Visit report: tracked bomb disposal robot

The customer is a specialist maker that sells through dealers to police, airport and army search teams. It wants a small remote-controlled robot on tracks, with an arm and a gripper, so that nobody has to walk up to a suspect package. It plans 120 a year.

What the teams told us:
- It has to pass down a 500 mm aisle in a bus or aircraft, and two people lift it into a van, so 55 kg at most.
- It drives at 2 km/h, climbs a 150 mm step and a 30 degree slope, and works in rain and mud.
- The gripper must reach the floor, a shelf 1.4 m up, and 0.85 m ahead of the tracks. It lifts 8 kg at full reach, and 15 kg hanging 450 mm ahead of the tracks. It must take things 160 mm wide.
- If power fails, the arm holds its load and the robot stays where it stands.
- In place of a load it carries the teams' own recoilless disruptor, with a barrel of 26 mm and a mass of 3 kg. No single fault may fire it.
- The operator has to see the way ahead, all round, the jaws and where the disruptor points, and has to be able to talk with people near the robot.
- The teams' chargers are 24 V. One charge must last two hours at an average draw of 120 W.
- Dealers do the repairs with hand tools. They want to change batteries, electronics and tracks without taking the arm off.

The maker has a general workshop for machining, sheet metal, welding and assembly. Its regular suppliers cover castings, forgings, extrusions, plastic and rubber mouldings, printed parts, gears, coatings, harnesses and circuit boards.

---

**What tips it, and what that decides**

The hardest line in the brief is 8 kg at full reach on a machine of 55 kg. The robot tips about its front road wheels, so everything that can go aft should.

I put the load 966 mm ahead of the tracks, which is 1,156 mm ahead of the front road axle. I estimate that the robot tips there at 8.8 kg, a surplus of 8.8 × 1.156 = 10.2 kg·m. Two hours at 120 W take 240 Wh. Two sealed lead batteries of 12 V and 15 Ah hold 360 Wh and weigh 8.6 kg. A lithium pack of that energy weighs some 2.4 kg. With the batteries 618 mm behind the tipping line, it would give away 6.2 × 0.618 = 3.8 kg·m, and the robot would tip at 5.5 kg. Lead stays, at the very rear of the hull.

The margin is still only a tenth, so the controller guards it. The shoulder actuator's tail pin is a load pin. With the joint positions and a tilt sensor it gives the tipping moment, even at rest. Above 75 % of the limit the tracks only creep. Above 95 % they stand, and the arm may only come inward.

**Tracks for a step and an aisle**

A plain oval track would need ends of 150 mm radius to meet a 150 mm step below its axle, so it would stand 300 mm high. Powered flippers would climb more, at the price of two more axes. I raise a small front wheel instead: its axle is 187 mm up, and the belt climbs to it from four road wheels 234 mm apart. On that slope the belt runs over two acetal rails, which keep a step's edge from pressing it onto the side plates.

Motors in the hull would compete with batteries and boards, and would need sealed cross shafts. A 58 mm motor fits in the 66 mm between the side plates, so each track frame is a complete unit that bolts to the hull. The motor gives 8.7 N·m at 187 rpm. A 15 to 25 tooth chain makes that about 14 N·m at 112 rpm. On the belt's cord radius of 54.1 mm this is 0.64 m/s, or 2.3 km/h, and 259 N per track. A 30 degree slope takes 59 × 9.81 × 0.5 = 289 N of the 518 N. Turning on the spot at a friction of 0.6 takes about 175 N per track.

The side plates are 5 mm 6061, laser-cut, with bearing seats cut under size and then bored in one clamping. Wheels are turned PA6. The track has to be moulded: natural rubber round an endless aramid sleeve, with cleats and inner teeth in one piece.

**Two joints, two kinds of drive**

The shoulder needs 120 degrees. At full reach the load asks 78.5 N × 1.253 m = 98 N·m, and the arm itself about 75 more. A self-locking 8,000 N actuator on a 53 mm crank still has a 27 mm lever at full reach, and 26 mm at the other end of its travel. At full reach that is 216 N·m, or about 185 after friction.

The elbow needs 150 degrees, so that the arm folds and also reaches the floor. The same crank would have only 53 × cos 75° = 14 mm of lever left at the ends. The elbow's 135 N·m or so would then ask for almost 10 kN. I use a worm there: 12 N·m from the motor, 1.6:1 in spur gears, 36:1 in the worm, at an assumed efficiency of 0.27, makes 187 N·m, of which I count on 165. The worm is hardened 42CrMo4 on an aluminium bronze wheel. Its lead angle is 4.8 degrees, so it should hold by itself, helped by the motor's drag.

Two milled struts of 38 × 12 mm join the joints. At 86 N·m each they see 86,000 / 2,888 = 30 MPa.

**A telescope with little overlap**

A fixed forearm long enough for the reach would be awkward in an aisle. A 40 mm square tube therefore slides 250 mm out of a 50 mm one. Fully out, the centres of the inner pads are only 80 mm behind that of the nose bush. The 8 kg load, 641 mm beyond the bush, puts about 630 N on the pads and 710 N on the bush. At a friction of 0.15 that is 200 N of drag, and the hand's own weight adds to it. The Tr10x2 screw pushes 610 N. Drawn tube varies by more than the 0.1 mm of play I want, so each acetal pad sits on a shim ring picked at assembly, and a bronze gib takes up wear.

**Hand and tools**

Wrist pitch and jaws use the same small worm, which holds without power. The roll turns endlessly, through a slip ring, and has a spring brake. The jaw motor lies inside the hollow roll spindle, which keeps the hand short. At its peak it gives 3.8 × 27 × 0.31 = 32 N·m, about 180 N on each rubber pad. At a friction of 0.5 the two pads hold 180 N, against 147 N for 15 kg. That is 1.2 times the load, where a friction grip is usually given twice, and mud lowers it. The handle or strap of a hanging load therefore lies in a hook on the back of one jaw, where it keeps clear of the pads. The hook is milled in one with the jaw, so both jaws have it, and it takes handles up to 18 mm thick. The jaw's slot parts it into two horns of 10 × 8 mm. If all 147 N bear on one of them, 18 mm out, it sees 147 × 18 / 107 = 25 MPa.

The disruptor sits on a rail, with its barrel's axis 134 mm to the right of the forearm's middle and its side 4 mm clear of the claw camera. A shot needs the key, a separate arming controller and the main controller together. Until it is armed, the igniter's leads are shorted.

**Making, wiring, service**

At 120 a year, dies for the structure make no sense. Sheet is laser-cut and folded, housings are milled from block, and round parts are turned. The sloping wrist hood is printed in ASA. Gearmotors, worm wheels, bearings, cameras and radio are bought.

Two sleeved harnesses and a separate screened firing line climb the left strut in clamps and loop round the elbow. They plug in at the deck, and the wrist harness at the wrist too.

The track frames are built on the bench and bolted on from inside the hull. The tray and batteries follow, then the deck with its finished arm, then the mast. For service, the battery lid has one latch and two screws. With the robot raised on blocks, since its belly is only 50 mm off the floor, the boards come down 110 mm with the belly plate, on their leads. To change a track, the outer discs and belt guides come off, and two bolts and a jack screw slacken the tensioner from outside.

**Check against the brief**

- Aisle 500 mm: met. It is 449.5 mm over the disc screws, and about 470 mm when the mast camera is turned so that its lamp lead swings outward.
- Mass 55 kg: missed. I estimate 59 kg, to be weighed. The batteries are the obvious saving, but they are also the counterweight. They must therefore unplug and lift out without tools, so that two people lift 59 − 8.6 = 50.4 kg. This is missed too: in the model below, screws hold the lid, the strap and the terminals. Still to be worked out are a plug for 30 A with a place beside the batteries, the way of the fuse's leads, which tie both batteries to the strap, and hand screws that clear the lid's wall. All this must be in before the robot is released. Whether 59 kg at work may stand is a question to the buyer.
- Speed 2 km/h: met by calculation, 2.3.
- Step and slope: on the slope the force is sufficient, 289 of 518 N. For the step it is not shown: the pull with the step's edge against the raised front wheel is still to be worked out. Grip is to be tested on both.
- Reach: met ahead, with 966 mm, and at the floor: with the lower link fully forward and the forearm 40 degrees down, the wrist is 0.26 m up, and the hand reaches 0.35 m below it. The shelf at 1.4 m is to be tested: the wrist rises to only 1.33 m, so the hand has to tilt upward to get there. Pointing straight up, it reaches about 1.64 m.
- 8 kg at full reach: to be tested. Fully out, the shoulder has about 7 % in hand and tipping about 10 %, and the robot can barely creep with that load. Lifting gear is proved with a quarter over its load, which fully out leaves 8.8 / 1.25 = 7 kg. With more than that, the controller keeps the load within the 850 mm asked for: neither the telescope nor any joint may take it further out, and a load picked up beyond may only come inward. That also brings some 5 kg of tube and hand back by 0.116 m, so 1.04 m ahead of the front road axle tipping takes (10.2 + 5 × 0.116) / 1.04 = 10.4 kg, and the test has to show 10. Those 10 kg ask 98.1 × 1.137 + 75 − 5 × 9.81 × 0.116 = 181 N·m of the shoulder's 185, so the same test must show that it holds them.
- 15 kg at 450 mm: to be tested, and only with the hand pointing down. Held level, it asks 46.5 N·m plus the hand's weight of a wrist rated at 50. With the arm's own weight still fully out, the robot would tip there at 10.2 / 0.64 = 15.9 kg. A quarter over the load is 18.8 kg, so what drawing the arm in gains, for tipping and for the shoulder, must be worked out before that test.
- Jaw opening 160 mm: met, 186.
- Holding without power: brakes on tracks and roll, self-locking drives in the arm; to be tested under vibration.
- Disruptor: the 26 mm clamps fit, its 3 kg sit much nearer in than the 8 kg load they replace, and three separate releases guard the shot; fault tests to be done.
- Seeing and talking: met on the robot's side, with a driving, an aiming and a claw camera, a zoom camera that pans and tilts, and an intercom; the operator's console is not part of this design.
- 24 V chargers: the voltage fits, with two 12 V batteries in series; the plug is still to be matched.
- Two hours at 120 W: 240 of 360 Wh; to be tested, since lead cells give less at this rate.
- Rain and mud: to be tested. The felt ring under the mast camera is a dust seal first; if it lets water in, a rubber lip seal must take its place.
- Dealer service with the arm in place: met, as the batteries leave upward behind it, the boards downward and the tracks sideways.

design.py (build123d, millimetres) builds the pieces and their assembly, and ends with product, the parts list, where each made piece names the folder of its shop programs. Its other words: bodies: what moves as one, the first standing still; joins: how the copies of a body hold; joints: a tree, each at 0 in the pose drawn; flexible: thin and springy; stops: copies that meet at the end of a range; loops: pins that close a linkage; couples: gears, screws, belts and cables; order: each copy with the way it comes from, and how far; show: about six seconds of the product at work; yearly: how many are made in a year; spec: the ratings, loads, sizes and flows of such a product; drives: what moves each axis; tools: tool points with their payload; unit: two parts of one bought reducer or screw; harnesses: wires and cables with their ends, holds and runs, cut to length. Part 1 of 7:

FILE: design.py
"""Tracked bomb disposal robot with a telescopic arm. x to its right, y forward, z up; the origin is on the floor under the rear axle."""

import math

from build123d import *


RIGHT, LEFT, FORE, AFT, UP, DOWN = (1, 0, 0), (-1, 0, 0), (0, 1, 0), (0, -1, 0), (0, 0, 1), (0, 0, -1)
SIDES = (1, -1)
PITCH = {3: 0.5, 4: 0.7, 5: 0.8, 6: 1, 8: 1.25, 12: 1.5, 16: 1.5, 20: 1.5}  # ISO 261; fine threads from M12 on
CLEAR = {3: 3.4, 4: 4.5, 5: 5.5, 6: 6.6, 8: 9}  # ISO 273
COUNTERBORE = {4: 8, 5: 9.5, 6: 11}
EDGE, SHARP = 0.5, "sharp"  # lead-in chamfers; a corner without one
EDGE_BREAK = 0.3  # on the cut edges that a hand meets; milled or tumbled, and not drawn
FLAT_PLAY = 0.1  # across the flats of driving squares and hexagons, off the shaft

LINK_ANGLE, FOREARM_ANGLE, HAND_ANGLE, ROLL_ANGLE, FINGER_ANGLE = 125, 38, -3, 50, 6

# Tracks and wheels
TRACK_X, TRACK_W, BELT_T, CORD = 174, 75, 5, 1.4  # the cords lie CORD outside the running face
CORD_T, CORD_MESH = 0.8, 8
CLEATS, CLEAT_H, CLEAT_ROOT, CLEAT_TIP = 40, 13, 20, 13
TRACK_TEETH, TOOTH_R, TOOTH_W = 100, 4.5, 24  # inner teeth, which also guide the track
ROAD_R, DRIVE_R, DRIVE_GROOVES, WHEEL_STEP = 40, 52.7, 17, 234
AXLE_Z = ROAD_R + BELT_T + CLEAT_H
ROAD_AXLES = [(k * WHEEL_STEP, AXLE_Z) for k in range(4)]
DRIVE_AXLE = (821, 187)
AXLES = [*ROAD_AXLES, DRIVE_AXLE]
WHEEL_TURNS = (65, 50, 90, 20)
PLATE_T, PLATE_IN = 5, 33
PLATE_OUT = PLATE_IN + PLATE_T
PLATE_LOW, PLATE_LOBE, PLATE_NOSE, PLATE_REAR, NOSE_END = 41, 35, 47, 76, 66
WHEEL_BEARING = (40, 52, 7)  # 6808
BEARING_FLANGE, WHEEL_SEAT = (55, 1.5), 52.01  # H7: the outer rings slide in, and only the inner rings are pressed on
AXLE_D, AXLE_HALF, AXLE_SHOULDER, AXLE_KNURL = 44, 41, 31.4, (-20, 20)
DISC_IN, DISC_T, DISC_SCREW_R = 39, 9, 14
SPACERS = [(124, 74), (335, 115), (605, 96), (765, 112)]  # the first three also carry the hull
HATCH_AT, HATCH_SIZE, HATCH_T = (638, 147), (216, 64), 2
HATCH_SCREWS = [(HATCH_AT[0] + a * 101, HATCH_AT[1] + b * 25) for a in SIDES for b in SIDES]
WINDOW_AT, WINDOW_SIZE = (107, 75), (14, 38)  # spanner window of the tensioner
GUIDE_SIZE, GUIDE_STEP = (8, 20, 70), 14
GUIDES = [(58, 75), (720, 191)]  # lower screw of each belt guide
NOSE_SCREW = (58, 52)
BLOCK_Y, BLOCK_Z, BLOCK_FORK, BLOCK_LEG = (48, 100), (42, 96), 19, (159, 60)  # tension block; the end and the top of its two legs
TENSION_SCREWS, TENSION_TRAVEL = [(140, 51), (85, 87)], PLATE_REAR - NOSE_END  # each way: 20 of slack, of which the teeth need 17 to pass the rims
TENSION_SLOT, TENSION_HOLE, NUT_PLATE_W, NUT_PLATE_T = 6.2, 6.4, 12, 8
RAMP_RAIL, RAMP_RAIL_T, RAMP_SCREWS = [(22, 2.5, 2), (150, 2.5, 2), (121, 16, 6), (46, 16, 6)], 12, [(62, 14), (102, 14)]  # up the ramp, in from the belt, radius
HANDLE_AT, HANDLE_BAR, HANDLE_D, HANDLE_W, HANDLE_DROP, HANDLE_R, HANDLE_PEG = (440, 148), (12.5, 92, 22), 8, 116, 40, 10, 28
HANDLE_LEDGE, HANDLE_SWING = (124, 14), 90  # the ledge's length, and its top above the axis
HANDLE_HOLES = [(s * 14, -3) for s in SIDES]
HANDLE_SCREWS = [(HANDLE_AT[0] + y, HANDLE_AT[1] + z) for y, z in HANDLE_HOLES]
MOTOR_CABLE, MOTOR_CABLE_D = (405, 128), 8.6

# Track drive: ISO 606 chain 06B-1
CHAIN_PITCH, CHAIN_LINKS, CHAIN_ROLLER, CHAIN_CENTRES, CHAIN_SLOPE, CHAIN_U = 9.525, 50, 6.35, 142.07, 20, 23.5
SMALL_TEETH, LARGE_TEETH, SPROCKET_T, SPROCKET_SCREW_R = 15, 25, 5.3, 28
MOTOR_AXLE = (DRIVE_AXLE[0] - CHAIN_CENTRES * math.cos(math.radians(CHAIN_SLOPE)), DRIVE_AXLE[1] - CHAIN_CENTRES * math.sin(math.radians(CHAIN_SLOPE)))
TRACK_MOTOR_BOLTS, CHAIN_TRAVEL, SPROCKET_SET_U = 40, 4, 16

# Hull
HULL_X, HULL_Y, HULL_LOW, HULL_TOP = 120, (-50, 640), 55, 160
TUB_T, TUB_BEND, RIM_T, PANEL_T, DECK_T = 3, 4, 8, 5, 5
GASKET_T, GASKET_GAP, GASKET_HOLE, LIMITER_D, SEAL_T = 3, 2, 9.6, 10, 1  # the covers' screws clamp on steel limiters that lie in the foam
FLOOR_Z, RIM_LOW, DECK_Z = HULL_LOW + TUB_T, HULL_TOP - RIM_T, HULL_TOP + GASKET_GAP
DECK_TOP = DECK_Z + DECK_T
BATTERY_BAY, LID_BAY, MAIN_BAY = (93, -22, 204), (93, -4, 204), (102, 246, 620)  # half width, from y, to y
DECK_REAR = 228
DECK_SCREWS = [(s * 111, 237 + k * 78.6) for s in SIDES for k in range(6)] + [(s * 45, y) for s in SIDES for y in (237, 630)]
LID_X, LID_Y, LID_H, LID_T, LID_BEND, LID_GAP = 100, (-12, 210), 33, 2, 2, 0.4
LID_FRAME, LID_FRAME_T, LID_SCREWS, LID_BAND = (103, HULL_Y[0], 226), 3, [(-60, 218), (60, 218)], 8
BATTERY, BATTERY_Y, BATTERY_POST_X, CRADLE_T, STRAP_T = (151, 98, 95), 84, 85, 6, 3  # 12 V 15 Ah blocks, as far aft as they go, against the arm's load
STRAP_W, BATTERY_PAD_T, BATTERY_PAD_GAP, LINER_W, LINER_GAP = 40, 6, 4, 3.5, 3
PULL_SIZE, FUSE_HOLDER, FUSE_X, FUSE_EARS = (20, 1, 50, 6), (36, 34, 18), -20, 23  # the pull's width, thickness, glued length and slack
STRAP_Z = FLOOR_Z + BATTERY[2] + BATTERY_PAD_GAP
BELLY_BAY, BELLY_LAP, BELLY_TOP, CLINCH_HOLE = (93, 248, 608), 19, HULL_LOW - GASKET_GAP, 6.4
BELLY_SCREWS = [(s * 102.5, 238 + k * 95) for s in SIDES for k in range(5)] + [(0, 238), (0, 618)]
VENT_AT, GLAND_HOLE = (-18, 139), 16.4
TRAY_X, TRAY_Y, TRAY_T, MOUNT_H, STANDOFF_H = 91, (252, 604), 3, 15, 10
TRAY_Z = BELLY_TOP + MOUNT_H
TRAY_MOUNTS = [(s * 80, y) for s in SIDES for y in (260, 596)]
BOARD_T, BOARD_Z = 1.6, TRAY_Z + TRAY_T + STANDOFF_H
BOARD_SIZE, BOARD_HOLES = (180, 120), [(x, s * 55) for x in (-85, 0, 85) for s in SIDES]
POWER_BOARD_Y, CONTROL_BOARD_Y, BRIDGE_X = 328, 528, 62
RADIO_AT, RADIO_SIZE, RADIO_EARS, RADIO_SOCKETS = (-10, 428), (90, 60, 22), 51, [(51, 5, 13), (51, -18, 13)]
JUNCTION_AT, JUNCTION_SIZE, JUNCTION_SCREW_X, MAST_SOCKET = (-65, 136), (74, 26, 48), 32, (-80, -63)
JUNCTION_HOLE = (MAST_SOCKET[0], 128)
CHARGE_SOCKET, ARMING_AT = (-45, 82), (-6, 82)
ARMING_SWITCH = (19, 16, 24)  # its thread, across its flats, its depth
SWITCH_AT, SWITCH_HOLE = (98, 119), (18, 32)
LATCH_SCREWS = [(-13, 122), (13, 122)]
INTERCOM_AT, INTERCOM_EARS = (0, 105), 42
STOP_AT, STOP_HOLE = (-62, 335), 16.2
ARM_SOCKETS, DECK_GLANDS = [(-64, 470), (-88, 450)], [(78, 415), (82, 272)]  # forearm, wrist; drive camera, antenna
LINE_SOCKET = (-45, 432)  # for the firing line
DRIVE_CAMERA = (92, 590)
WALL_TIES, RIM_TIES, TIE_H = [(1, 200, 122), (1, 70, 122), *((-1, y, 122) for y in (270, 150, 30)), *((-1, y, 98) for y in (440, 300, 160, 30))], [(112, 150), (112, 42)], 4.5

# Rear frame and antenna
POST_X, POST_Y, POST_D, FRAME_Z, RAIL, RAIL_WALL = 110, (0, 96), 12, 416, 12, 1.5
POSTS = [(s * POST_X, y) for s in SIDES for y in POST_Y]
ANTENNA_AT, ANTENNA_Z, ANTENNA_D, ANTENNA_FOOT_D, ANTENNA_CLAMPS, ANTENNA_CLAMP_T = (122, -17), (215, 425, 815), 22, 14, (219, 368), 12

# Camera mast
MAST_AT, MAST_D, MAST_WALL, MAST_Z, MAST_CLAMP_Z = (-158, 96), 50, 2, (298, 424), (334, 376, 400)
MAST_SCREW_Z = (304, 419)
PAN_MOTOR_Z, PAN_BEARING_Z, PAN_RING_Z, PAN_SET_Z, YOKE_Z, YOKE_T, TILT_Z = 404, 428, 442, 420, 476, 12, 570
PAN_BEARING = (15, 28, 7)  # 6902
YOKE_IN, YOKE_HALF, POD_T, POD_WALL, YOKE_ARM_T, COVER_T = 30, 27, 31, 4, 8, 2
POD_FEET = [(46, -21), (46, 21)]
POD_R, POD_SOCKET, LAMP_SOCKET, ZOOM_PURGE, PAN_PURGE = 25, (49, -36), (-14, 18), (10, -30), (26, 460)  # the last: degrees from aft, height
POD_SCREWS = [(-20, -55), (20, -55), (0, 20)]
TILT_MOTOR_HOLES = [(s * 9, z) for s in SIDES for z in (-25, 8)]
YOKE_ARM_Y, TILT_BUSH, TILT_SHAFT = 9, (12, 14, 9, 20, 1), 6
TILT_RANGE, TILT_STOP_R, PAN_SEAL, PAN_SQUEEZE = (-45, 90), 15, (54, 60, 3), 0.15
PAN_SEAL_Z = YOKE_Z - PAN_SEAL[2] + PAN_SQUEEZE
POD_CAP_AT, POD_CAP = (0, -66), (20, 30, 9)  # hole, head, its height
ZOOM_X, ZOOM_Y, ZOOM_Z, LENS_AT, BEZEL_T, TILT_SET_X = 28, (-42, 40), (-45, 36), (-1.5, -22), 3, 23.5
ZOOM_RIB, TILT_SEAT = (6, 10), 11  # height and width of a rib inside the right wall; depth of the tilt shaft's seat, which ends blind in it and lets no water in
BEZEL_SCREWS = [(s * 24, z) for s in SIDES for z in (-41, 32)]
ZOOM_SCREWS = [(LENS_AT[0], -5), (LENS_AT[0], 25)]
SLIP_RING_BORE, SLIP_RING_H, SLIP_RING_SCREW_R, STATOR_LEAD_R, ROTOR_LEAD_R = 18, 30, 23, 19, 12.5
CABLE_BUSH, YOKE_LEAD_Z = (5.5, 7, 5), -72  # bore, hole, length
SMALL_SQUARE = (11, 2)  # across flats, corner radius

# Shoulder
SHOULDER = (605, DECK_TOP + 68)
HOUSING_X, SHOULDER_R, SHOULDER_TAIL, SHOULDER_WALL, SHOULDER_RIM = 32, 62, -336, 4, 3
SHOULDER_FOOT = DECK_TOP - SHOULDER[1]
SHOULDER_SCREWS = [(-329, -17), (-329, -40), (-22, 50), (52, 16)]
SHOULDER_FEET = [(20, -329), (27, -120), (27, -10)]
CRANK_R, CRANK_T, CRANK_LEAD, ACTUATOR_PIN, ACTUATOR_SHUT, ACTUATOR_STROKE, PIN_D = 53, 10, 158, (-304, -42), 260, 93, 10
PIN_GRIP, CRANK_BUSH, LINK_RANGE = 22.4, 12, (56, 176)
TAIL_SEAT, TAIL_PIN_L, LOAD_LEAD, LOAD_SLOT = (14.3, 11), 50, (21.5, 5, 12), 5.4  # the seats' face and depth; the place, diameter and reach of the load pin's outlet
BUSH = (30, 38, 20, 46, 4)  # ISO 2795: bore, outside, length, flange, its thickness
SQUARE = (22, 4)

# Lower link
LINK_L, STRUT_X, STRUT_T, STRUT_W, STRUT_END_R = 370, 36.2, 12, 38, 24
STRUT_OUT = STRUT_X + STRUT_T
CROSS_AT, CROSS_SIZE, CROSS_SCREW, CAP_T = 180, (40, 20), 13, 4
STRUT_CLAMPS = (110, 290)
CLAMP_X, CLAMP_W, CLAMP_H, CLAMP_GROOVES = (-15, 19), 12, 9, {-1: (-8, 5.8), 1: (8, 4.9), 2: (14.5, 4)}  # place and size: wrist, forearm, firing line
TYPE_PLATE = (28, 16, 0.5)

# Elbow, measured along and across the forearm
ELBOW_R, ELBOW_X, ELBOW_BORE, ELBOW_TOP, CHEEK_SCREW_R = 46, 26, 78, 74, 42.5
CHEEK_SCREW_ANGLES, ELBOW_CLAMP = (20, 160, 215, 270, 325), (-11, 5)
ELBOW_MODULE, ELBOW_TEETH, ELBOW_WORM_D, ELBOW_FACE, ELBOW_WORM_Z = 2, 36, 24, 20, 48
ELBOW_BEARING, ELBOW_WORM_BORE = (12, 32, 10), 32.03  # 7201 in G7, with retaining compound
ELBOW_JOURNALS = (11.97, 12.01)  # f7 slides into the rear bearing, which lies behind the wheel, with retaining compound; k6 has the front one pressed on first
ELBOW_RANGE, ELBOW_STOP_R, STOP_GROOVE, STOP_PLAY = (-165, -15), 31, 5, 0.5
ELBOW_STOP, STOP_SEAT = (8.01, 20), 7.98  # m6 in P7
SPUR_MODULE, SPUR_FACE, SPUR_Y = 1.25, 10, 48.5
DRIVEN_TEETH, IDLER_TEETH, SPUR_TEETH = 32, 18, 20
IDLER_X = -SPUR_MODULE * (DRIVEN_TEETH + IDLER_TEETH) / 2
SPUR_X = IDLER_X - SPUR_MODULE * (IDLER_TEETH + SPUR_TEETH) / 2
MOTOR_BUSH, MOTOR_BUSH_Y, MOTOR_BOSS = (12.05, 14, 8), 40, (22, 37, -23.5)  # the boss carries the end of the motor's shaft and the idler's pin: its height, end and inner side
BACKLASH, ELBOW_WORM_HALF = 0.15, 15
ELBOW_KEYWAY, SPUR_KEYWAY, PITCH_KEYWAY, ROLL_KEYWAY = (8, 18.3), (4, 7.8), (6, 11.8), (4, 7.8)  # for DIN 6885 keys: width, floor from the axis
ELBOW_KEY_L, ELBOW_SEAT, PITCH_SEAT = 30, 11, 5.5  # the keyseats' floors from the axis
MOTOR_KEY, SPUR_HUB = (4, 2.5, 18.5), (21, 16)  # 4 x 4 x 16 in the 12 mm shafts: size, from, to; the pinion's hub, and its whole length
IDLER_PIN, IDLER_BUSH, CROSS_PIN, END_PLAY = 8, 10, (3, 14), 0.1
IDLER_PIN_Y, IDLER_SEATS = (38, 64), (7.98, 8.02)  # m6, pressed into the case and sliding in the flange
CASE_END, ROOT_END = 59, 67
ROOT_TOP_SCREWS, ROOT_LOW_SCREWS, CASE_SCREWS = [(-17, 68), (17, 68)], [(-17, 1), (17, 1)], [(-16, 25), (16, 25)]

# Telescope
TUBE_Z, OUTER_TUBE, INNER_TUBE, TUBE_WALL, TUBE_R, OUTER_END, INNER_END, STROKE = 35, 50, 40, 3, 4, 410, 430, 250
PAD_Y, PAD_D, PAD_PEG, PAD_ACROSS, SLIDE_PLAY = 75, 14, 8, 9, 0.1
SHIM_T = 0.3  # under each pad; picked from 0 to 0.6 at assembly, so that every pair of tubes runs with SLIDE_PLAY
STOP_Y = PAD_Y + STROKE + PAD_D / 2 + 1.5
NOSE_BUSH_L, NOSE_FLANGE_T, NOSE_SCREW_Y, NOSE_ACROSS, GIB_W, GIB_T = 11, 3, 405, 8, 24, 1.5
TUBE_PLAY = 0.4  # of all that fits on or in the tubes, which are drawn to 0.2 across the flats
NUT_Y, SCREW_BLOCK_Y, BLOCK_SCREW_Y, BLOCK_SCREW_X, LEAD = 321, (326, 350), 335, 12, 2
SCREW_BEARING, SCREW_BEARING_Y = (12, 24, 6), (328, 342)  # 7901
SCREW_END, COUPLING_PIN_Y, COUPLING_KEY, COUPLING_KEYWAY = (7, 340), 336.5, (2, 3, 9), (2, 4)
COLLAR_Y, COLLAR_X, COLLAR_H = (418, 442), 31, 64
TUBE_CLAMPS, LINE_CLAMP, COLLAR_CLAMP, COLLAR_LEAD = (230, 345), 150, (-4, 430), (10, 435.5)
COLLAR_WALL, COLLAR_PLUG = 2, (25, 30, 1)  # hole, head, its height

# Wrist, measured from the pitch axis
WRIST_Y, WRIST_R, WRIST_TAIL, WRIST_TAIL_R, WRIST_T, WRIST_COVER_T, WRIST_CHEEK_T = 480, 61, 129, 22, 32, 2, 10
WRIST_SCREWS, WRIST_PINS, WRIST_PIN = [(-51, 25), (-51, 0)], [(-43, 26), (-43, -4)], (5, 12)
WORM_MODULE, WORM_D, WORM_HALF, WORM_FACE, WORM_MOTOR_FACE, WORM_PIN = 1.25, 16, 9, 12, -34, -21
WORM_BEARING, WORM_BEARING_Z, TIP_BEARING, TIP_BEARING_Z = (12, 28, 8), -32, (10, 26, 8), 20.5  # 7001 and 7000
PITCH_TEETH, PITCH_CENTRES, PITCH_KEY_X, PITCH_KEY_L, PITCH_BORE, PITCH_HUB = 50, 39.3, 42, 20, 18, 32
PITCH_KEYSEAT = (PITCH_KEY_X - PITCH_KEYWAY[0] / 2, PITCH_KEY_X + PITCH_KEY_L + PITCH_KEYWAY[0] / 2)  # closed, so that the V-ring sits on an unbroken round
PITCH_RANGE, PITCH_STOP_R, PITCH_STOP_ANGLE, PITCH_STOP = (-90, 90), 32, 30, (6, 16)
PITCH_STOP_X, WRIST_SOCKET = COLLAR_X + STOP_GROOVE - STOP_PLAY - PITCH_STOP[1], (-52, -48)
WRIST_LEAN = -math.degrees(math.atan2(PITCH_CENTRES, WRIST_TAIL))  # puts the housing's tail on the forearm's axis
WORM_X, WRIST_OUT = COLLAR_X + WRIST_T / 2, COLLAR_X + WRIST_T
WRIST_COVER_SCREWS, HOOD_SCREWS = [(38, -40), (39, 39), (-14, 53), (-59, -3)], [(-80, 5), (-136, -39)]
WRIST_BEARING, WRIST_SEAT, STUB_D, STUB_T, STUB_SCREW_R = (20, 32, 7), 32.01, 46, 4, 18  # 6804-2RS in H7
CAMERA_ARM_X, CLAW_CAMERA_Y = 71, 48

# Hand, measured from the pitch axis
HAND, HAND_REAR, HAND_FACE, HAND_WALL, ROLL_PLATE_Y, ROLL_BEARING_Y, ROLL_END, HAND_BOLTS = 60, -34, 40, 3, (70, 74), 92, 158, 49
ROLL_HUB, ROLL_HUB_D, SPINDLE_BOLTS = (72.5, 88.5), 20, [(a * 9, b * 25.5) for a in SIDES for b in SIDES]
PLATTER, PLATTER_Y, BRUSH_LEAD_R, PLATTER_LEAD_R, PLATTER_PIN = (38, 4), 84, 22.5, 13, (3, 8)  # the slip ring's rotor, which the bearings and the circlip pass over
GRIPPER_Y, GRIPPER_X, GRIPPER_H, GRIPPER_FLANGE = (172, 238), 47, 32, (30, 60, 6)
JAW_TEETH, FINGER_PIVOT, GUIDE_OFFSET, FINGER_L, FINGER_T, FINGER_Z, HEX = 27, (25, GRIPPER_Y[0] - WORM_MOTOR_FACE), (16, -12), 85, 5, 16.1, 10
HEX_BORE, LINK_PIN, GRIPPER_COVER_SCREWS = HEX + 0.04, 6, (GRIPPER_Y[0] + 5.5, GRIPPER_Y[1] - 4.5)
JAW_L, JAW_FACE, JAW_GAP, JAW_FORK, JAW_PAD_T = 62, -13.3, 12, 40, 3
FINGER_BUSH, FINGER_RANGE = (16, 18, 9), (-5.87, 82.05)
FINGER_BAR, FINGER_HALF, FINGER_LEAD = 12, FINGER_Z + FINGER_T - 0.6, 1.5  # the finger shaft's blank: diameter, half length, chamfer
LINK_SHOULDER = FINGER_T + 0.5  # leaves a link of the thickest plate free

# Small cameras, lamps and tool mount
PLUG_EXIT, GLAND_H, GLAND_THREAD, GLAND_BORE, TERMINAL = (32, 0, 19), 20, 8, 5, (62, 20, 96)
ARM_PLUG, ARM_EXIT, LUG_T = (21, 32), (34, 0, 22), 1
CAMERA, CAMERA_HOLES, LAMP, LAMP_EARS = (42, 62), 11, (38, 52), 31
STAND_T, STAND_BEND, STAND_FOOT, STAND_FEET, STAND_ROWS = 4, 4, (30, -48, -2), [(20, -40), (20, -20)], (34, 75)
AIM_CAMERA = (8, 411)
SADDLE_Y, SADDLE_L, SADDLE_X, RAIL_X, TOOL_RAIL_T, TOOL_RAIL_Y, TOOL_Z = 290, 30, 37, 78, 8, (246, 360), -8
SADDLE_SCREW_X, RAIL_SCREW_Z, BARREL_CLAMPS, BARREL_D, BARREL_SCREW = 31, (2, 18), (260, 322), 26, 13
SADDLE_PLAY, FIRING_SOCKET = TUBE_PLAY + 0.2, (230, 12)  # with room for the tube's powder coat
BARREL_X, BARREL_RING = 48, 22  # the barrel, a recoilless one, passes 4 outside the claw camera
RAIL_PINS = [(SADDLE_Y + s * 10, sum(RAIL_SCREW_Z) / 2) for s in SIDES]
GUARD_Z, GUARD_X, GUARD_Y = 68, 26, (-12, 22)  # the camera arm's bent top

# Gearmotors: diameter, length, pilot, square flange (0: tapped face), screw spacing or circle, shaft, its length; but for the elbow's
ELBOW_MOTOR = (40, 115, 26, 42, 35, 12, 27)
SLIDE_MOTOR = (28, 86, 24, 30, 24, 6, 10)
PITCH_MOTOR = (28, 84, 28, 30, 24, 8, 18)
JAW_MOTOR, JAW_CAN = (28, 80, 28, 30, 24, 8, 18), (26, 40)  # the motor behind its gear
ROLL_MOTOR, ROLL_CAN, ROLL_BRAKE = (36, 86, 22, 0, 30, 12, 19), (28, 40), (26, 15)
PAN_MOTOR = (28, 66, 14, 0, 20, 6, 20)

# Half sections of the turned pieces: (diameter, height) round the outline
AXLE = [(18, -AXLE_HALF), (40.01, -AXLE_HALF), (40.01, -AXLE_SHOULDER), (AXLE_D + 0.08, -AXLE_SHOULDER), (AXLE_D + 0.08, AXLE_SHOULDER), (40.01, AXLE_SHOULDER), (40.01, AXLE_HALF), (18, AXLE_HALF)]
ROAD_WHEEL = [(AXLE_D, -30), (2 * ROAD_R, -30), (2 * ROAD_R, -13), (69, -13), (69, 13), (2 * ROAD_R, 13), (2 * ROAD_R, 30), (AXLE_D, 30)]
DRIVE_WHEEL = [(AXLE_D, -30), (2 * DRIVE_R, -30), (2 * DRIVE_R, 14), (64, 14), (64, CHAIN_U - SPROCKET_T / 2), (AXLE_D, CHAIN_U - SPROCKET_T / 2)]
ROAD_DISC, DRIVE_DISC = ([(0, 2), (40.2, 2), (40.2, 0), (d, 0), (d, DISC_T - 3), (d - 6, DISC_T), (0, DISC_T)] for d in (90, 126))
PLATE_SPACER = [(0, -PLATE_IN), (16, -PLATE_IN), (16, PLATE_IN), (0, PLATE_IN)]
HULL_SPACER = [(9, 0), (24, 0), (24, TRACK_X - PLATE_OUT - HULL_X), (9, TRACK_X - PLATE_OUT - HULL_X)]
BATTERY_POST = [(0, 0), (12, 0), (12, STRAP_Z - FLOOR_Z - CRADLE_T), (0, STRAP_Z - FLOOR_Z - CRADLE_T)]
ARM_SHAFT = [(0, EDGE - STRUT_OUT), (29.95, EDGE - STRUT_OUT), (29.95, STRUT_OUT - EDGE), (0, STRUT_OUT - EDGE)]
SHAFT_CAP = [(9, 0), (36, 0), (36, CAP_T), (9, CAP_T)]
ELBOW_CHEEK = [(BUSH[1], 16.5), (48, 16.5), (48, 23), (ELBOW_BORE - 0.05, 23), (ELBOW_BORE - 0.05, ELBOW_X), (2 * ELBOW_R - 1, ELBOW_X), (2 * ELBOW_R - 1, HOUSING_X), (BUSH[1], HOUSING_X)]
ELBOW_WHEEL = [(30, -15.8), (44, -15.8), (44, -10), (77.5, -10), (77.5, 10), (44, 10), (44, 15.8), (30, 15.8)]
ELBOW_WORM = [(0, -33.5), (ELBOW_JOURNALS[0], -33.5), (ELBOW_JOURNALS[0], -24), (17, -24), (17, -ELBOW_WORM_HALF), (28, -ELBOW_WORM_HALF), (28, ELBOW_WORM_HALF), (17, ELBOW_WORM_HALF),
              (17, 24), (ELBOW_JOURNALS[1], 24), (ELBOW_JOURNALS[1], 35), (11.98, 36), (11.98, SPUR_Y + SPUR_FACE), (0, SPUR_Y + SPUR_FACE)]
DRIVEN_GEAR, IDLER_GEAR, SPUR_RIM = ([(d, 0), (SPUR_MODULE * (teeth + 2), 0), (SPUR_MODULE * (teeth + 2), SPUR_FACE), (d, SPUR_FACE)] for d, teeth in ((HEX, DRIVEN_TEETH), (IDLER_BUSH, IDLER_TEETH), (ELBOW_MOTOR[5], SPUR_TEETH)))
SPUR_GEAR = [*SPUR_RIM[:3], (SPUR_HUB[0], SPUR_FACE), SPUR_HUB, (ELBOW_MOTOR[5], SPUR_HUB[1])]
WORM = [(8, -32), (12.01, -32), (12.01, -24), (15, -24), (15, -14), (12.4, -14), (12.4, -WORM_HALF), (18.5, -WORM_HALF), (18.5, WORM_HALF), (12.4, WORM_HALF), (12.4, 17), (14, 17), (14, TIP_BEARING_Z), (10.01, TIP_BEARING_Z), (10.01, 28), (0, 28), (0, -15.5), (8, -15.5)]
PITCH_WHEEL = [(PITCH_BORE, -6), (PITCH_HUB, -6), (PITCH_HUB, -2), (52, -2), (52, -6), (66, -6), (66, 6), (52, 6), (52, 2), (PITCH_HUB, 2), (PITCH_HUB, 15), (PITCH_BORE, 15)]
JAW_WHEEL = [(HEX, -6), (37.5, -6), (37.5, 6), (HEX, 6)]
FINGER_SHAFT = [(0, -FINGER_HALF), (FINGER_BAR, -FINGER_HALF), (FINGER_BAR, FINGER_HALF), (0, FINGER_HALF)]
STALK = [(13, CASE_END + 0.5), (20, CASE_END + 0.5), (20, ROOT_END - 2.5), (17.7, ROOT_END - 2.5), (17.7, ROOT_END), (25, ROOT_END), (25, NUT_Y), (16, NUT_Y), (16, NUT_Y - 16), (14.5, NUT_Y - 16), (14.5, NUT_Y - 19.75), (13, NUT_Y - 20.2)]
COUPLING = [(SCREW_END[0], SCREW_BEARING_Y[0]), (12.01, SCREW_BEARING_Y[0]), (12.01, SCREW_BEARING_Y[0] + SCREW_BEARING[2]), (15, SCREW_BEARING_Y[0] + SCREW_BEARING[2]), (15, SCREW_BEARING_Y[1]), (12.01, SCREW_BEARING_Y[1]),
            (12.01, SCREW_BEARING_Y[1] + 5.5), (6, SCREW_BEARING_Y[1] + 5.5), (6, SCREW_END[1] + 0.2), (SCREW_END[0], SCREW_END[1] + 0.2)]
SCREW_SPACER = [(21, SCREW_BEARING_Y[0] + SCREW_BEARING[2]), (23.9, SCREW_BEARING_Y[0] + SCREW_BEARING[2]), (23.9, SCREW_BEARING_Y[1]), (21, SCREW_BEARING_Y[1])]
PAD_T = (OUTER_TUBE - 2 * TUBE_WALL - INNER_TUBE - SLIDE_PLAY) / 2 - SHIM_T
SLIDE_PAD = [(0, -2.8), (PAD_PEG - 0.1, -2.8), (PAD_PEG - 0.1, 0), (PAD_D, 0), (PAD_D, PAD_T), (0, PAD_T)]
PITCH_SHAFT = [(0, 26), (STUB_D - 0.05, 26), (STUB_D - 0.05, 30), (23.5, 30), (23.5, COLLAR_X), (20.01, COLLAR_X), (20.01, 41), (PITCH_BORE - 0.02, 41), (PITCH_BORE - 0.02, 62.5), (15.98, 62.5), (15.98, 74.5), (0, 74.5)]
PITCH_STUB = [(13, 26), (STUB_D - 0.05, 26), (STUB_D - 0.05, 30), (23.5, 30), (23.5, COLLAR_X), (20.01, COLLAR_X), (20.01, 41), (13, 41)]
ROLL_SPINDLE = [(ROLL_MOTOR[5], ROLL_HUB[0]), (ROLL_HUB_D, ROLL_HUB[0]), (ROLL_HUB_D, PLATTER_Y), (40.01, PLATTER_Y), *((d, ROLL_BEARING_Y + y) for d, y in ((40.01, -1.85), (37.5, -1.85), (37.5, 0), (40.01, 0), (40.01, 8), (36, 12))),
                *((d, ROLL_END + y) for d, y in ((36, -11), (40.01, -7), (40.01, 1.5), (44, 1.5), (44, 3), (64, 3))),
                (64, GRIPPER_Y[0]), (42, GRIPPER_Y[0]), (42, GRIPPER_Y[0] - 7), (32, GRIPPER_Y[0] - 7), (32, ROLL_HUB[1]), (ROLL_MOTOR[5], ROLL_HUB[1], SHARP)]
MAST_FOOT = [(12, MAST_Z[0] - 4), (MAST_D, MAST_Z[0] - 4), (MAST_D, MAST_Z[0]), (45.8, MAST_Z[0]), (45.8, MAST_Z[0] + 12), (32, MAST_Z[0] + 12), (32, MAST_Z[0] + 2), (12, MAST_Z[0] + 2)]
PAN_HEAD = [(14.1, PAN_MOTOR_Z), (45.8, PAN_MOTOR_Z), (45.8, MAST_Z[1]), (MAST_D, MAST_Z[1]), (MAST_D, 433), (68, 448), (68, YOKE_Z - 1), (PAN_SEAL[1] + 0.4, YOKE_Z - 1), (PAN_SEAL[1] + 0.4, PAN_SEAL_Z), (PAN_SEAL[0], PAN_SEAL_Z), (PAN_SEAL[0], PAN_RING_Z), (28, PAN_RING_Z), (28, PAN_BEARING_Z), (26, PAN_BEARING_Z), (26, PAN_MOTOR_Z + 4), (14.1, PAN_MOTOR_Z + 4, SHARP)]
PAN_SPINDLE = [(6, PAN_SET_Z - 7), (18, PAN_SET_Z - 7), (18, PAN_BEARING_Z), (15.01, PAN_BEARING_Z), (15.01, PAN_RING_Z + 7.5), (0, PAN_RING_Z + 7.5), (0, PAN_SET_Z + 6), (6, PAN_SET_Z + 6)]
TRUNNION = [(7, 0), (11.95, 0), (11.95, 17), (7, 17)]

# Frames of the links
SHOULDER_AT = Pos(0, *SHOULDER)
LINK = SHOULDER_AT * Rot(LINK_ANGLE, 0, 0)
FOREARM = LINK * Pos(0, LINK_L, 0) * Rot(FOREARM_ANGLE - LINK_ANGLE, 0, 0)
WRIST = FOREARM * Pos(0, WRIST_Y, TUBE_Z)
GEARBOX = WRIST * Rot(WRIST_LEAN, 0, 0)
PALM = WRIST * Rot(HAND_ANGLE - FOREARM_ANGLE, 0, 0)
GRIPPER = PALM * Rot(0, ROLL_ANGLE, 0)
FINGERS = [GRIPPER * Rot(0, turn, 0) * Pos(*FINGER_PIVOT) for turn in (0, 180)]
JAWS = [finger * Rot(0, 0, -FINGER_ANGLE) * Pos(0, FINGER_L) * Rot(0, 0, FINGER_ANGLE) for finger in FINGERS]
CRANK = LINK * Rot(CRANK_LEAD, 0, 0)
CRANK_PIN, TAIL_PIN = (CRANK * Pos(0, CRANK_R, 0)).position, (SHOULDER_AT * Pos(0, *ACTUATOR_PIN)).position
ACTUATOR = Location(Plane(TAIL_PIN, RIGHT, CRANK_PIN - TAIL_PIN))
ACTUATOR_OUT = (CRANK_PIN - TAIL_PIN).length - ACTUATOR_SHUT
MAST = Pos(*MAST_AT)
TILT = MAST * Pos(0, 0, TILT_Z)
STANDS = [Pos(DRIVE_CAMERA[0] - CAMERA[0] / 2, DRIVE_CAMERA[1], DECK_TOP), FOREARM * Pos(AIM_CAMERA[0] - CAMERA[0] / 2, AIM_CAMERA[1], TUBE_Z + OUTER_TUBE / 2)]
CAMERAS = [STANDS[0] * Pos(0, 0, STAND_ROWS[1]), STANDS[1] * Pos(0, 0, STAND_ROWS[0]), PALM * Pos(CAMERA_ARM_X + STAND_T, CLAW_CAMERA_Y, 0)]
ACROSS = Location(Plane.YZ)  # lays a turned piece's axis along x, with its own x along y
ALONG = Rot(-90, 0, 0)  # lays it along y
ON_BASE, ON_TOP = (Align.CENTER, Align.CENTER, Align.MIN), (Align.CENTER, Align.CENTER, Align.MAX)

THREADS = {}  # the threads of each piece, noted as they are drawn


def toward(way, points):
    """Places whose z points the given way: out of a hole, or from a screw's tip to its head."""
    return [Location(Plane(p, z_dir=way)) for p in points]


def ring_of(radius, angles):
    return [(radius * math.cos(math.radians(a)), radius * math.sin(math.radians(a))) for a in angles]


def square_of(side, at=(0, 0)):
    return [(at[0] + a * side / 2, at[1] + b * side / 2) for a in SIDES for b in SIDES]


def on_x(x, points, way=None):
    """Places on the face at x, from (y, z); they look away from x = 0 unless a way is given."""
    return toward(way or (RIGHT if x > 0 else LEFT), [(x, y, z) for y, z in points])


def on_y(y, points, way):
    return toward(way, [(x, y, z) for x, z in points])


def on_z(z, points, way=UP):
    return toward(way, [(x, y, z) for x, y in points])


def front(y):
    """The plane across the length at y, drawn in (x, z); a negative extrusion runs forward."""
    return Plane.XZ.offset(-y)


def bore(places, d, depth, lead=0):
    with Locations(places):
        Cylinder(d / 2, depth, align=ON_TOP, mode=Mode.SUBTRACT)
        if lead:
            Cone(d / 2, d / 2 + lead, lead, align=ON_TOP, mode=Mode.SUBTRACT)


def countersink(places, m, depth):
    bore(places, CLEAR[m], depth, lead=round(1.12 * m + 0.1 - CLEAR[m] / 2, 2))  # for ISO 10642 heads


def counterbore(places, m, depth, sunk):
    bore(places, CLEAR[m], depth)
    bore(places, COUNTERBORE[m], sunk)


def thread(piece, places, m, depth, male=False, pitch=None):
    for place in places:
        ends = [[round(v, 3) for v in (place * Pos(0, 0, -z)).position] for z in (0, depth)]
        entry = {"male": male, "d": m, "pitch": pitch or PITCH[m], "from": ends[0], "to": ends[1]}
        if entry not in THREADS.setdefault(piece, []):
            THREADS[piece].append(entry)


def tap(piece, places, m, depth, blind=True):
    bore(places, m, depth)
    if blind:
        bore(places, m - PITCH[m], depth + 2.5 * PITCH[m])
    thread(piece, places, m, depth)


def broken(points, edge=EDGE):
    """A half section as (radius, height), with its square outer corners chamfered, but for those marked SHARP."""
    corners, out = [Vector(d / 2, z) for d, z, *_ in points], []
    for before, here, after, given in zip(corners[-1:] + corners, corners, corners[1:] + corners[:1], points):
        a, b = here - before, after - here
        size = min(edge, a.length / 4, b.length / 4)
        if SHARP not in given and here.X > 0 and size > 0.1 and a.cross(b).Z > 0 and abs(a.dot(b)) < 1e-6:
            out += [here - a.normalized() * size, here + b.normalized() * size]
        else:
            out.append(here)
    return [(round(p.X, 4), round(p.Y, 4)) for p in out]


def section(points, edge=EDGE):
    with BuildSketch(Plane.XZ) as half:
        Polygon(*broken(points, edge), align=None)
    return half.sketch


def wrap(*circles):
    """The face inside a band drawn taut round circles (x, y, r), given counter-clockwise."""
    ways = [math.atan2(b[1] - a[1], b[0] - a[0]) - math.acos((a[2] - b[2]) / math.dist(a[:2], b[:2])) for a, b in zip(circles, circles[1:] + circles[:1])]
    rim = lambda c, way: (c[0] + c[2] * math.cos(way), c[1] + c[2] * math.sin(way))
    edges = []
    for a, b, way, onward in zip(circles, circles[1:] + circles[:1], ways, ways[1:] + ways[:1]):
        edges.append(Edge.make_line(rim(a, way), rim(b, way)))
        if b[2]:
            edges.append(Edge.make_three_point_arc(rim(b, way), rim(b, way + (onward - way) % math.tau / 2), rim(b, onward)))
    return Face(Wire(edges))


def panel(x0, x1, y0, y1, r=0, mode=Mode.ADD):
    """A rectangle between limits, in the sketch that is open."""
    with Locations(((x0 + x1) / 2, (y0 + y1) / 2)):
        RectangleRounded(abs(x1 - x0), abs(y1 - y0), r, mode=mode) if r else Rectangle(abs(x1 - x0), abs(y1 - y0), mode=mode)


def circles(points, d, mode=Mode.SUBTRACT):
    with Locations(points):
        Circle(d / 2, mode=mode)


def block(x, y, z, mode=Mode.ADD):
    """A box between limits."""
    with Locations(tuple(sum(span) / 2 for span in (x, y, z))):
        Box(*(abs(b - a) for a, b in (x, y, z)), mode=mode)


def rod(d, z0, z1, at=(0, 0), mode=Mode.ADD):
    with Locations((*at, (z0 + z1) / 2)):
        Cylinder(d / 2, abs(z1 - z0), mode=mode)


def channel(plane, half, low, high, t, bend):
    """The section of a sheet bent to a U, open from low toward high."""
    way = math.copysign(1, high - low)
    with BuildSketch(plane) as u:
        panel(-half, half, low, high)
        fillet([v for v in u.vertices() if abs(v.Y - low) < 1e-6], bend + t)
        panel(t - half, half - t, low + way * t, high + way, mode=Mode.SUBTRACT)
        fillet([v for v in u.vertices() if abs(v.Y - low - way * t) < 1e-6], bend)
    return u.sketch


def round_square(z, size):
    """What is milled off a shaft's end to leave a driving square."""
    with BuildSketch(Plane.XY.offset(z)) as waste:
        Circle(size[0])
        RectangleRounded(size[0] - FLAT_PLAY, size[0] - FLAT_PLAY, size[1], mode=Mode.SUBTRACT)
    return waste.sketch


def round_hexagon(z):
    """What is milled off a shaft to leave a driving hexagon."""
    with BuildSketch(Plane.XY.offset(z)) as waste:
        Circle(HEX)
        RegularPolygon((HEX_BORE - FLAT_PLAY) / 2, 6, major_radius=False, mode=Mode.SUBTRACT)
    return waste.sketch


def keyway(w, floor, z):
    block((0, floor), (-w / 2, w / 2), z, Mode.SUBTRACT)


def keyseat(floor, z0, z1, w):
    """A DIN 6885 keyseat on a shaft's +x side."""
    with BuildSketch(Plane.YZ.offset(floor)) as seat:
        with Locations((0, (z0 + z1) / 2)):
            SlotOverall(z1 - z0, w, rotation=90)
    return seat.sketch


def stop_groove(plane, radius, angles, d):
    """The arc in which a stop pin of diameter d runs, and whose ends it meets at these angles."""
    play = math.degrees(STOP_PLAY / radius)
    with BuildSketch(plane) as groove:
        SlotArc(Edge.make_circle(radius, start_angle=min(angles) + play, end_angle=max(angles) - play), d + 2 * STOP_PLAY)
    return groove.sketch


def pin_holes(places, d, depth):
    """Blind, with the drill's point."""
    bore(places, d, depth)
    with Locations([place * Pos(0, 0, -depth) * Rot(180, 0, 0) for place in places]):
        Cone(d / 2, 0, 0.3 * d, align=ON_BASE, mode=Mode.SUBTRACT)


def tooth_gaps(module, teeth, z0, z1):
    """What the hob takes from a blank: involute teeth of 20 degrees, one of them on +x."""
    pitch_r, root_r, tip_r = module * teeth / 2, module * (teeth / 2 - 1.25), module * (teeth / 2 + 1.15)
    base_r = pitch_r * math.cos(math.radians(20))
    involute = lambda r: math.tan(math.acos(min(base_r / r, 1))) - math.acos(min(base_r / r, 1))
    half = lambda r: (math.pi * module / 2 - BACKLASH) / (2 * pitch_r) + involute(pitch_r) - involute(r)
    spot = lambda r, a: (r * math.cos(a), r * math.sin(a))
    start_r, edges = max(base_r, root_r), []
    radii = (start_r, (start_r + tip_r) / 2 - 0.15 * module, tip_r)
    for k in range(teeth):
        a, b = math.tau * k / teeth, math.tau * (k + 1) / teeth
        down, up = [spot(r, a + half(r)) for r in radii[::-1]], [spot(r, b - half(r)) for r in radii]
        floor = [down[-1], spot(root_r, a + half(root_r)), spot(root_r, b - half(root_r)), up[0]]
        edges += [Edge.make_line(spot(tip_r, a - half(tip_r)), down[0]), Edge.make_three_point_arc(*down)]
        edges += [Edge.make_line(p, q) for p, q in zip(floor, floor[1:]) if math.dist(p, q) > 1e-6] + [Edge.make_three_point_arc(*up)]
    ring = Face(Wire.make_circle(tip_r + 2), [Wire(edges)])
    return Solid.extrude(ring.moved(Pos(0, 0, z0 - 0.2)), (0, 0, z1 - z0 + 0.4))


def worm_gap(module, teeth, worm_d, centres, z):
    """The section at z of the tooth gap on +x of a worm wheel: all that the thread of its right-handed worm sweeps."""
    pitch_r, hob_r, slope = module * teeth / 2, worm_d / 2 + 1.25 * module, math.tan(math.radians(20))
    root_r = centres - math.sqrt(hob_r ** 2 - z ** 2)

    def flank(r, side):
        reach, angles = math.acos(root_r / r), []
        for a in (reach * k / 40 for k in range(-40, 41)):
            x = centres - r * math.cos(a)
            half = math.pi * module / 4 + BACKLASH / 2 - (math.hypot(x, z) - worm_d / 2) * slope
            angles.append(a + (module / 2 * math.atan2(z, x) - r * math.sin(a) + side * half) / pitch_r)
        angle = max(angles) if side > 0 else min(angles)
        return Vector(r * math.cos(angle), r * math.sin(angle), z)

    heights = [0.02, 0.3, 0.9, 1.6, 2.4, 3.2]
    flanks = [Edge.make_spline([flank(root_r + h * module, side) for h in heights], parameters=heights) for side in SIDES]
    return Wire([*flanks, *(Edge.make_line(flanks[0] @ t, flanks[1] @ t) for t in (0, 1))])


def worm_teeth(module, teeth, worm_d, centres, face):
    """Cuts the throat and the enveloping teeth of a worm wheel, one of them on +x."""
    Torus(centres, worm_d / 2 - module, mode=Mode.SUBTRACT)
    gap = Solid.make_loft([worm_gap(module, teeth, worm_d, centres, (face / 2 + 0.1) * k) for k in (-1, -0.8, -0.45, 0, 0.45, 0.8, 1)])
    with PolarLocations(0, teeth, 180 / teeth):
        add(gap, mode=Mode.SUBTRACT)


def worm_groove(module, d, half_length):
    """The turns of a right-handed, single-start groove, which crosses +x at z = 0."""
    lead, slope = math.pi * module, math.tan(math.radians(20))
    flanks = [(d / 2 + h, 0, s * (lead / 4 + h * slope)) for h, s in ((-1.25 * module, -1), (1.2 * module, -1), (1.2 * module, 1), (-1.25 * module, 1))]
    turn = Solid.sweep(Face(Wire.make_polygon(flanks)), Wire([Edge.make_helix(lead, lead, d / 2)]), is_frenet=True)
    count = math.ceil(half_length / lead + 0.45)
    return [turn.moved(Pos(0, 0, k * lead)) for k in range(-count, count)]


def track_line(out):
    return wrap((*ROAD_AXLES[0], ROAD_R + out), (*ROAD_AXLES[-1], ROAD_R + out), (*DRIVE_AXLE, DRIVE_R + out))


def track_stations(count):
    """Places at even steps along the track's cords, from under the rear axle forward; their y points inward."""
    cords = track_line(CORD).outer_wire()
    return [Location(cords @ (k / count), math.degrees(math.atan2((cords % (k / count)).Y, (cords % (k / count)).X))) for k in range(count)]


def on_ramp(points):
    """From sizes along and behind the belt's climbing run to (y, z)."""
    run = Vector(DRIVE_AXLE) - Vector(ROAD_AXLES[-1])
    ramp = Pos(ROAD_AXLES[-1]) * Rot(0, 0, math.degrees(math.atan2(run.Y, run.X) - math.asin((DRIVE_R - ROAD_R) / run.length)))
    return [(*tuple((ramp * Pos(along, behind - ROAD_R)).position)[:2], *rest) for along, behind, *rest in points]


def guide_screws(at):
    return [at, (at[0], at[1] + GUIDE_STEP)]


# ---------------------------------------------------------------- track frames

def plate_outline():
    return wrap((*ROAD_AXLES[0], PLATE_LOBE), (*ROAD_AXLES[-1], PLATE_LOBE), (*DRIVE_AXLE, PLATE_NOSE))


def side_plate():
    """What the inner and the outer plate have in common."""
    with BuildSketch(Plane.YZ) as outline:
        add(plate_outline())
        panel(-50, PLATE_REAR, 0, 200, mode=Mode.SUBTRACT)
        panel(0, ROAD_AXLES[-1][0], 0, PLATE_LOW, mode=Mode.SUBTRACT)
        circles(ROAD_AXLES[1:], 2 * PLATE_LOBE, Mode.ADD)
        circles(AXLES[1:], WHEEL_SEAT)
        circles(SPACERS, CLEAR[8])
        with Locations(WINDOW_AT):
            RectangleRounded(*WINDOW_SIZE, 5, mode=Mode.SUBTRACT)
        circles(TENSION_SCREWS, TENSION_HOLE)
        circles(on_ramp(RAMP_SCREWS), CLEAR[5])
    return outline.sketch

def make_outer_plate():
    with BuildPart() as plate:
        extrude(side_plate(), PLATE_T / 2, both=True)
        with BuildSketch(Plane.YZ), Locations(HATCH_AT):
            RectangleRounded(HATCH_SIZE[0] - 30, HATCH_SIZE[1] - 20, 8)
        extrude(amount=PLATE_T, both=True, mode=Mode.SUBTRACT)
        tap("Outer plate", on_x(PLATE_T / 2, HATCH_SCREWS), 4, PLATE_T, blind=False)
        tap("Outer plate", on_x(PLATE_T / 2, guide_screws(GUIDES[1])), 5, PLATE_T, blind=False)
        bore(on_x(PLATE_T / 2, HANDLE_SCREWS), CLEAR[6], PLATE_T)
    return plate.part


def make_inner_plate():
    with BuildPart() as plate:
        extrude(side_plate(), PLATE_T / 2, both=True)
        with BuildSketch(Plane.YZ), Locations(square_of(TRACK_MOTOR_BOLTS, MOTOR_AXLE)):  # the motor slides to tension the chain
            SlotCenterToCenter(CHAIN_TRAVEL, CLEAR[6], rotation=CHAIN_SLOPE)
        extrude(amount=PLATE_T, both=True, mode=Mode.SUBTRACT)
        bore(on_x(PLATE_T / 2, [MOTOR_CABLE]), 30, PLATE_T)
        with BuildSketch(Plane.YZ):  # lightening windows beside the hull
            add(wrap((165, 72, 14), (172, 100, 12), (158, 98, 12)))
            add(wrap((300, 72, 14), (405, 72, 14), (300, 80, 14)))
        extrude(amount=PLATE_T, both=True, mode=Mode.SUBTRACT)
        tap("Inner plate", on_x(PLATE_T / 2, guide_screws(GUIDES[1])), 5, PLATE_T, blind=False)
    return plate.part


def make_nose_plate():
    """Carries the rear axle and slides back with the tension block."""
    with BuildPart() as plate:
        with BuildSketch(Plane.YZ):
            add(plate_outline())
            panel(-50, NOSE_END, PLATE_LOW, 200, mode=Mode.INTERSECT)
            circles(ROAD_AXLES[:1], 2 * PLATE_LOBE, Mode.ADD)
            circles(ROAD_AXLES[:1], WHEEL_SEAT)
            circles([NOSE_SCREW, *guide_screws(GUIDES[0])], CLEAR[5])
        extrude(amount=PLATE_T / 2, both=True)
    return plate.part


def make_ramp_rail():
    """The belt slides on it over a step's edge, clear of the side plate"""
    with BuildPart() as rail:
        with BuildSketch(Plane.YZ):
            add(wrap(*on_ramp(RAMP_RAIL)))
        extrude(amount=RAMP_RAIL_T / 2, both=True)
        tap("Ramp rail", on_x(RAMP_RAIL_T / 2, on_ramp(RAMP_SCREWS)), 5, RAMP_RAIL_T, blind=False)
    return rail.part


def make_tension_block():
    """Slides on two through bolts, one well ahead of the other, which keep it level and are slackened from outside."""
    (leg_end, leg_top), (fore, aft) = BLOCK_LEG, TENSION_SCREWS
    with BuildPart() as body:
        with BuildSketch(Plane.XY.offset(BLOCK_Z[0])):
            panel(-PLATE_IN, PLATE_IN, BLOCK_Y[0], leg_end, 2)
            panel(-BLOCK_FORK, BLOCK_FORK, BLOCK_Y[0] - 20, BLOCK_Y[1] - 14, 9, Mode.SUBTRACT)
            panel(-BLOCK_FORK, BLOCK_FORK, BLOCK_Y[1], leg_end + 20, 9, Mode.SUBTRACT)
        extrude(amount=BLOCK_Z[1] - BLOCK_Z[0])
        block((-PLATE_IN, PLATE_IN), (BLOCK_Y[1], leg_end), (leg_top, BLOCK_Z[1]), Mode.SUBTRACT)
        with BuildSketch(Plane.YZ):
            SlotCenterPoint((BLOCK_Y[1], aft[1]), (aft[0] - TENSION_TRAVEL, aft[1]), TENSION_SLOT)
            SlotCenterPoint(fore, (fore[0] - TENSION_TRAVEL, fore[1]), TENSION_SLOT)
        extrude(amount=PLATE_IN, both=True, mode=Mode.SUBTRACT)
        for s in SIDES:
            tap("Tension block", on_x(s * PLATE_IN, [NOSE_SCREW, *guide_screws(GUIDES[0])]), 5, 14, blind=False)
        tap("Tension block", on_y(BLOCK_Y[1], [(0, SPACERS[0][1])], FORE), 8, 14, blind=False)
    return body.part


def make_nut_plate():
    """Takes both bolts of a tension block on the hull's side, so that no tool is needed there"""
    corner = (TENSION_SCREWS[1][0], TENSION_SCREWS[0][1])
    with BuildPart() as plate:
        with BuildSketch(Plane.YZ):
            for at in TENSION_SCREWS:
                add(wrap((*corner, NUT_PLATE_T / 2), (*at, NUT_PLATE_W / 2)))
        extrude(amount=NUT_PLATE_T / 2, both=True)
        tap("Nut plate", on_x(NUT_PLATE_T / 2, TENSION_SCREWS), 6, NUT_PLATE_T, blind=False)
    return plate.part


def make_plate_spacer():
    with BuildPart() as spacer:
        revolve(section(PLATE_SPACER), Axis.Z)
        tap("Plate spacer", on_z(PLATE_IN, [(0, 0)]) + on_z(-PLATE_IN, [(0, 0)], DOWN), 8, 19)
    return spacer.part


def make_hull_spacer():
    with BuildPart() as spacer:
        revolve(section(HULL_SPACER), Axis.Z)
    return spacer.part


def make_axle():
    """Knurled over AXLE_KNURL, so that the nylon wheel stays fast when it swells."""
    with BuildPart() as axle:
        revolve(section(AXLE), Axis.Z)
        pair = ring_of(DISC_SCREW_R, (0, 180))
        tap("Axle", on_z(AXLE_HALF, pair) + on_z(-AXLE_HALF, pair, DOWN), 5, 11)
    return axle.part


def make_road_wheel():
    with BuildPart() as wheel:
        revolve(section(ROAD_WHEEL), Axis.Z)
    return wheel.part


def make_drive_wheel():
    with BuildPart() as wheel:
        revolve(section(DRIVE_WHEEL), Axis.Z)
        with BuildSketch(Plane.XY.offset(-TOOTH_W / 2 - 1)), PolarLocations(DRIVE_R, DRIVE_GROOVES):
            Circle(TOOTH_R + 0.5)
        extrude(amount=40, mode=Mode.SUBTRACT)
        tap("Drive wheel", on_z(CHAIN_U - SPROCKET_T / 2, ring_of(SPROCKET_SCREW_R, range(0, 360, 72))), 5, 17)
    return wheel.part


def make_road_disc(half_section=ROAD_DISC):
    with BuildPart() as disc:
        revolve(section(half_section), Axis.Z)
        bore(on_z(DISC_T, ring_of(DISC_SCREW_R, (0, 180))), CLEAR[5], DISC_T)
    return disc.part


def make_drive_disc():
    return make_road_disc(DRIVE_DISC)


def make_track_cords():
    """An endless sleeve of open weave, which the rubber strikes through; its meshes are drawn as one row of holes"""
    with BuildPart() as cords:
        with BuildSketch(Plane.YZ):
            add(track_line(CORD + CORD_T / 2))
            add(track_line(CORD - CORD_T / 2), mode=Mode.SUBTRACT)
        extrude(amount=TRACK_W / 2, both=True)
        with BuildSketch(Plane.YZ), Locations(track_stations(CLEATS)):
            Rectangle(CORD_MESH, CORD_MESH)
        extrude(amount=CORD_MESH / 2, both=True, mode=Mode.SUBTRACT)
    return cords.part
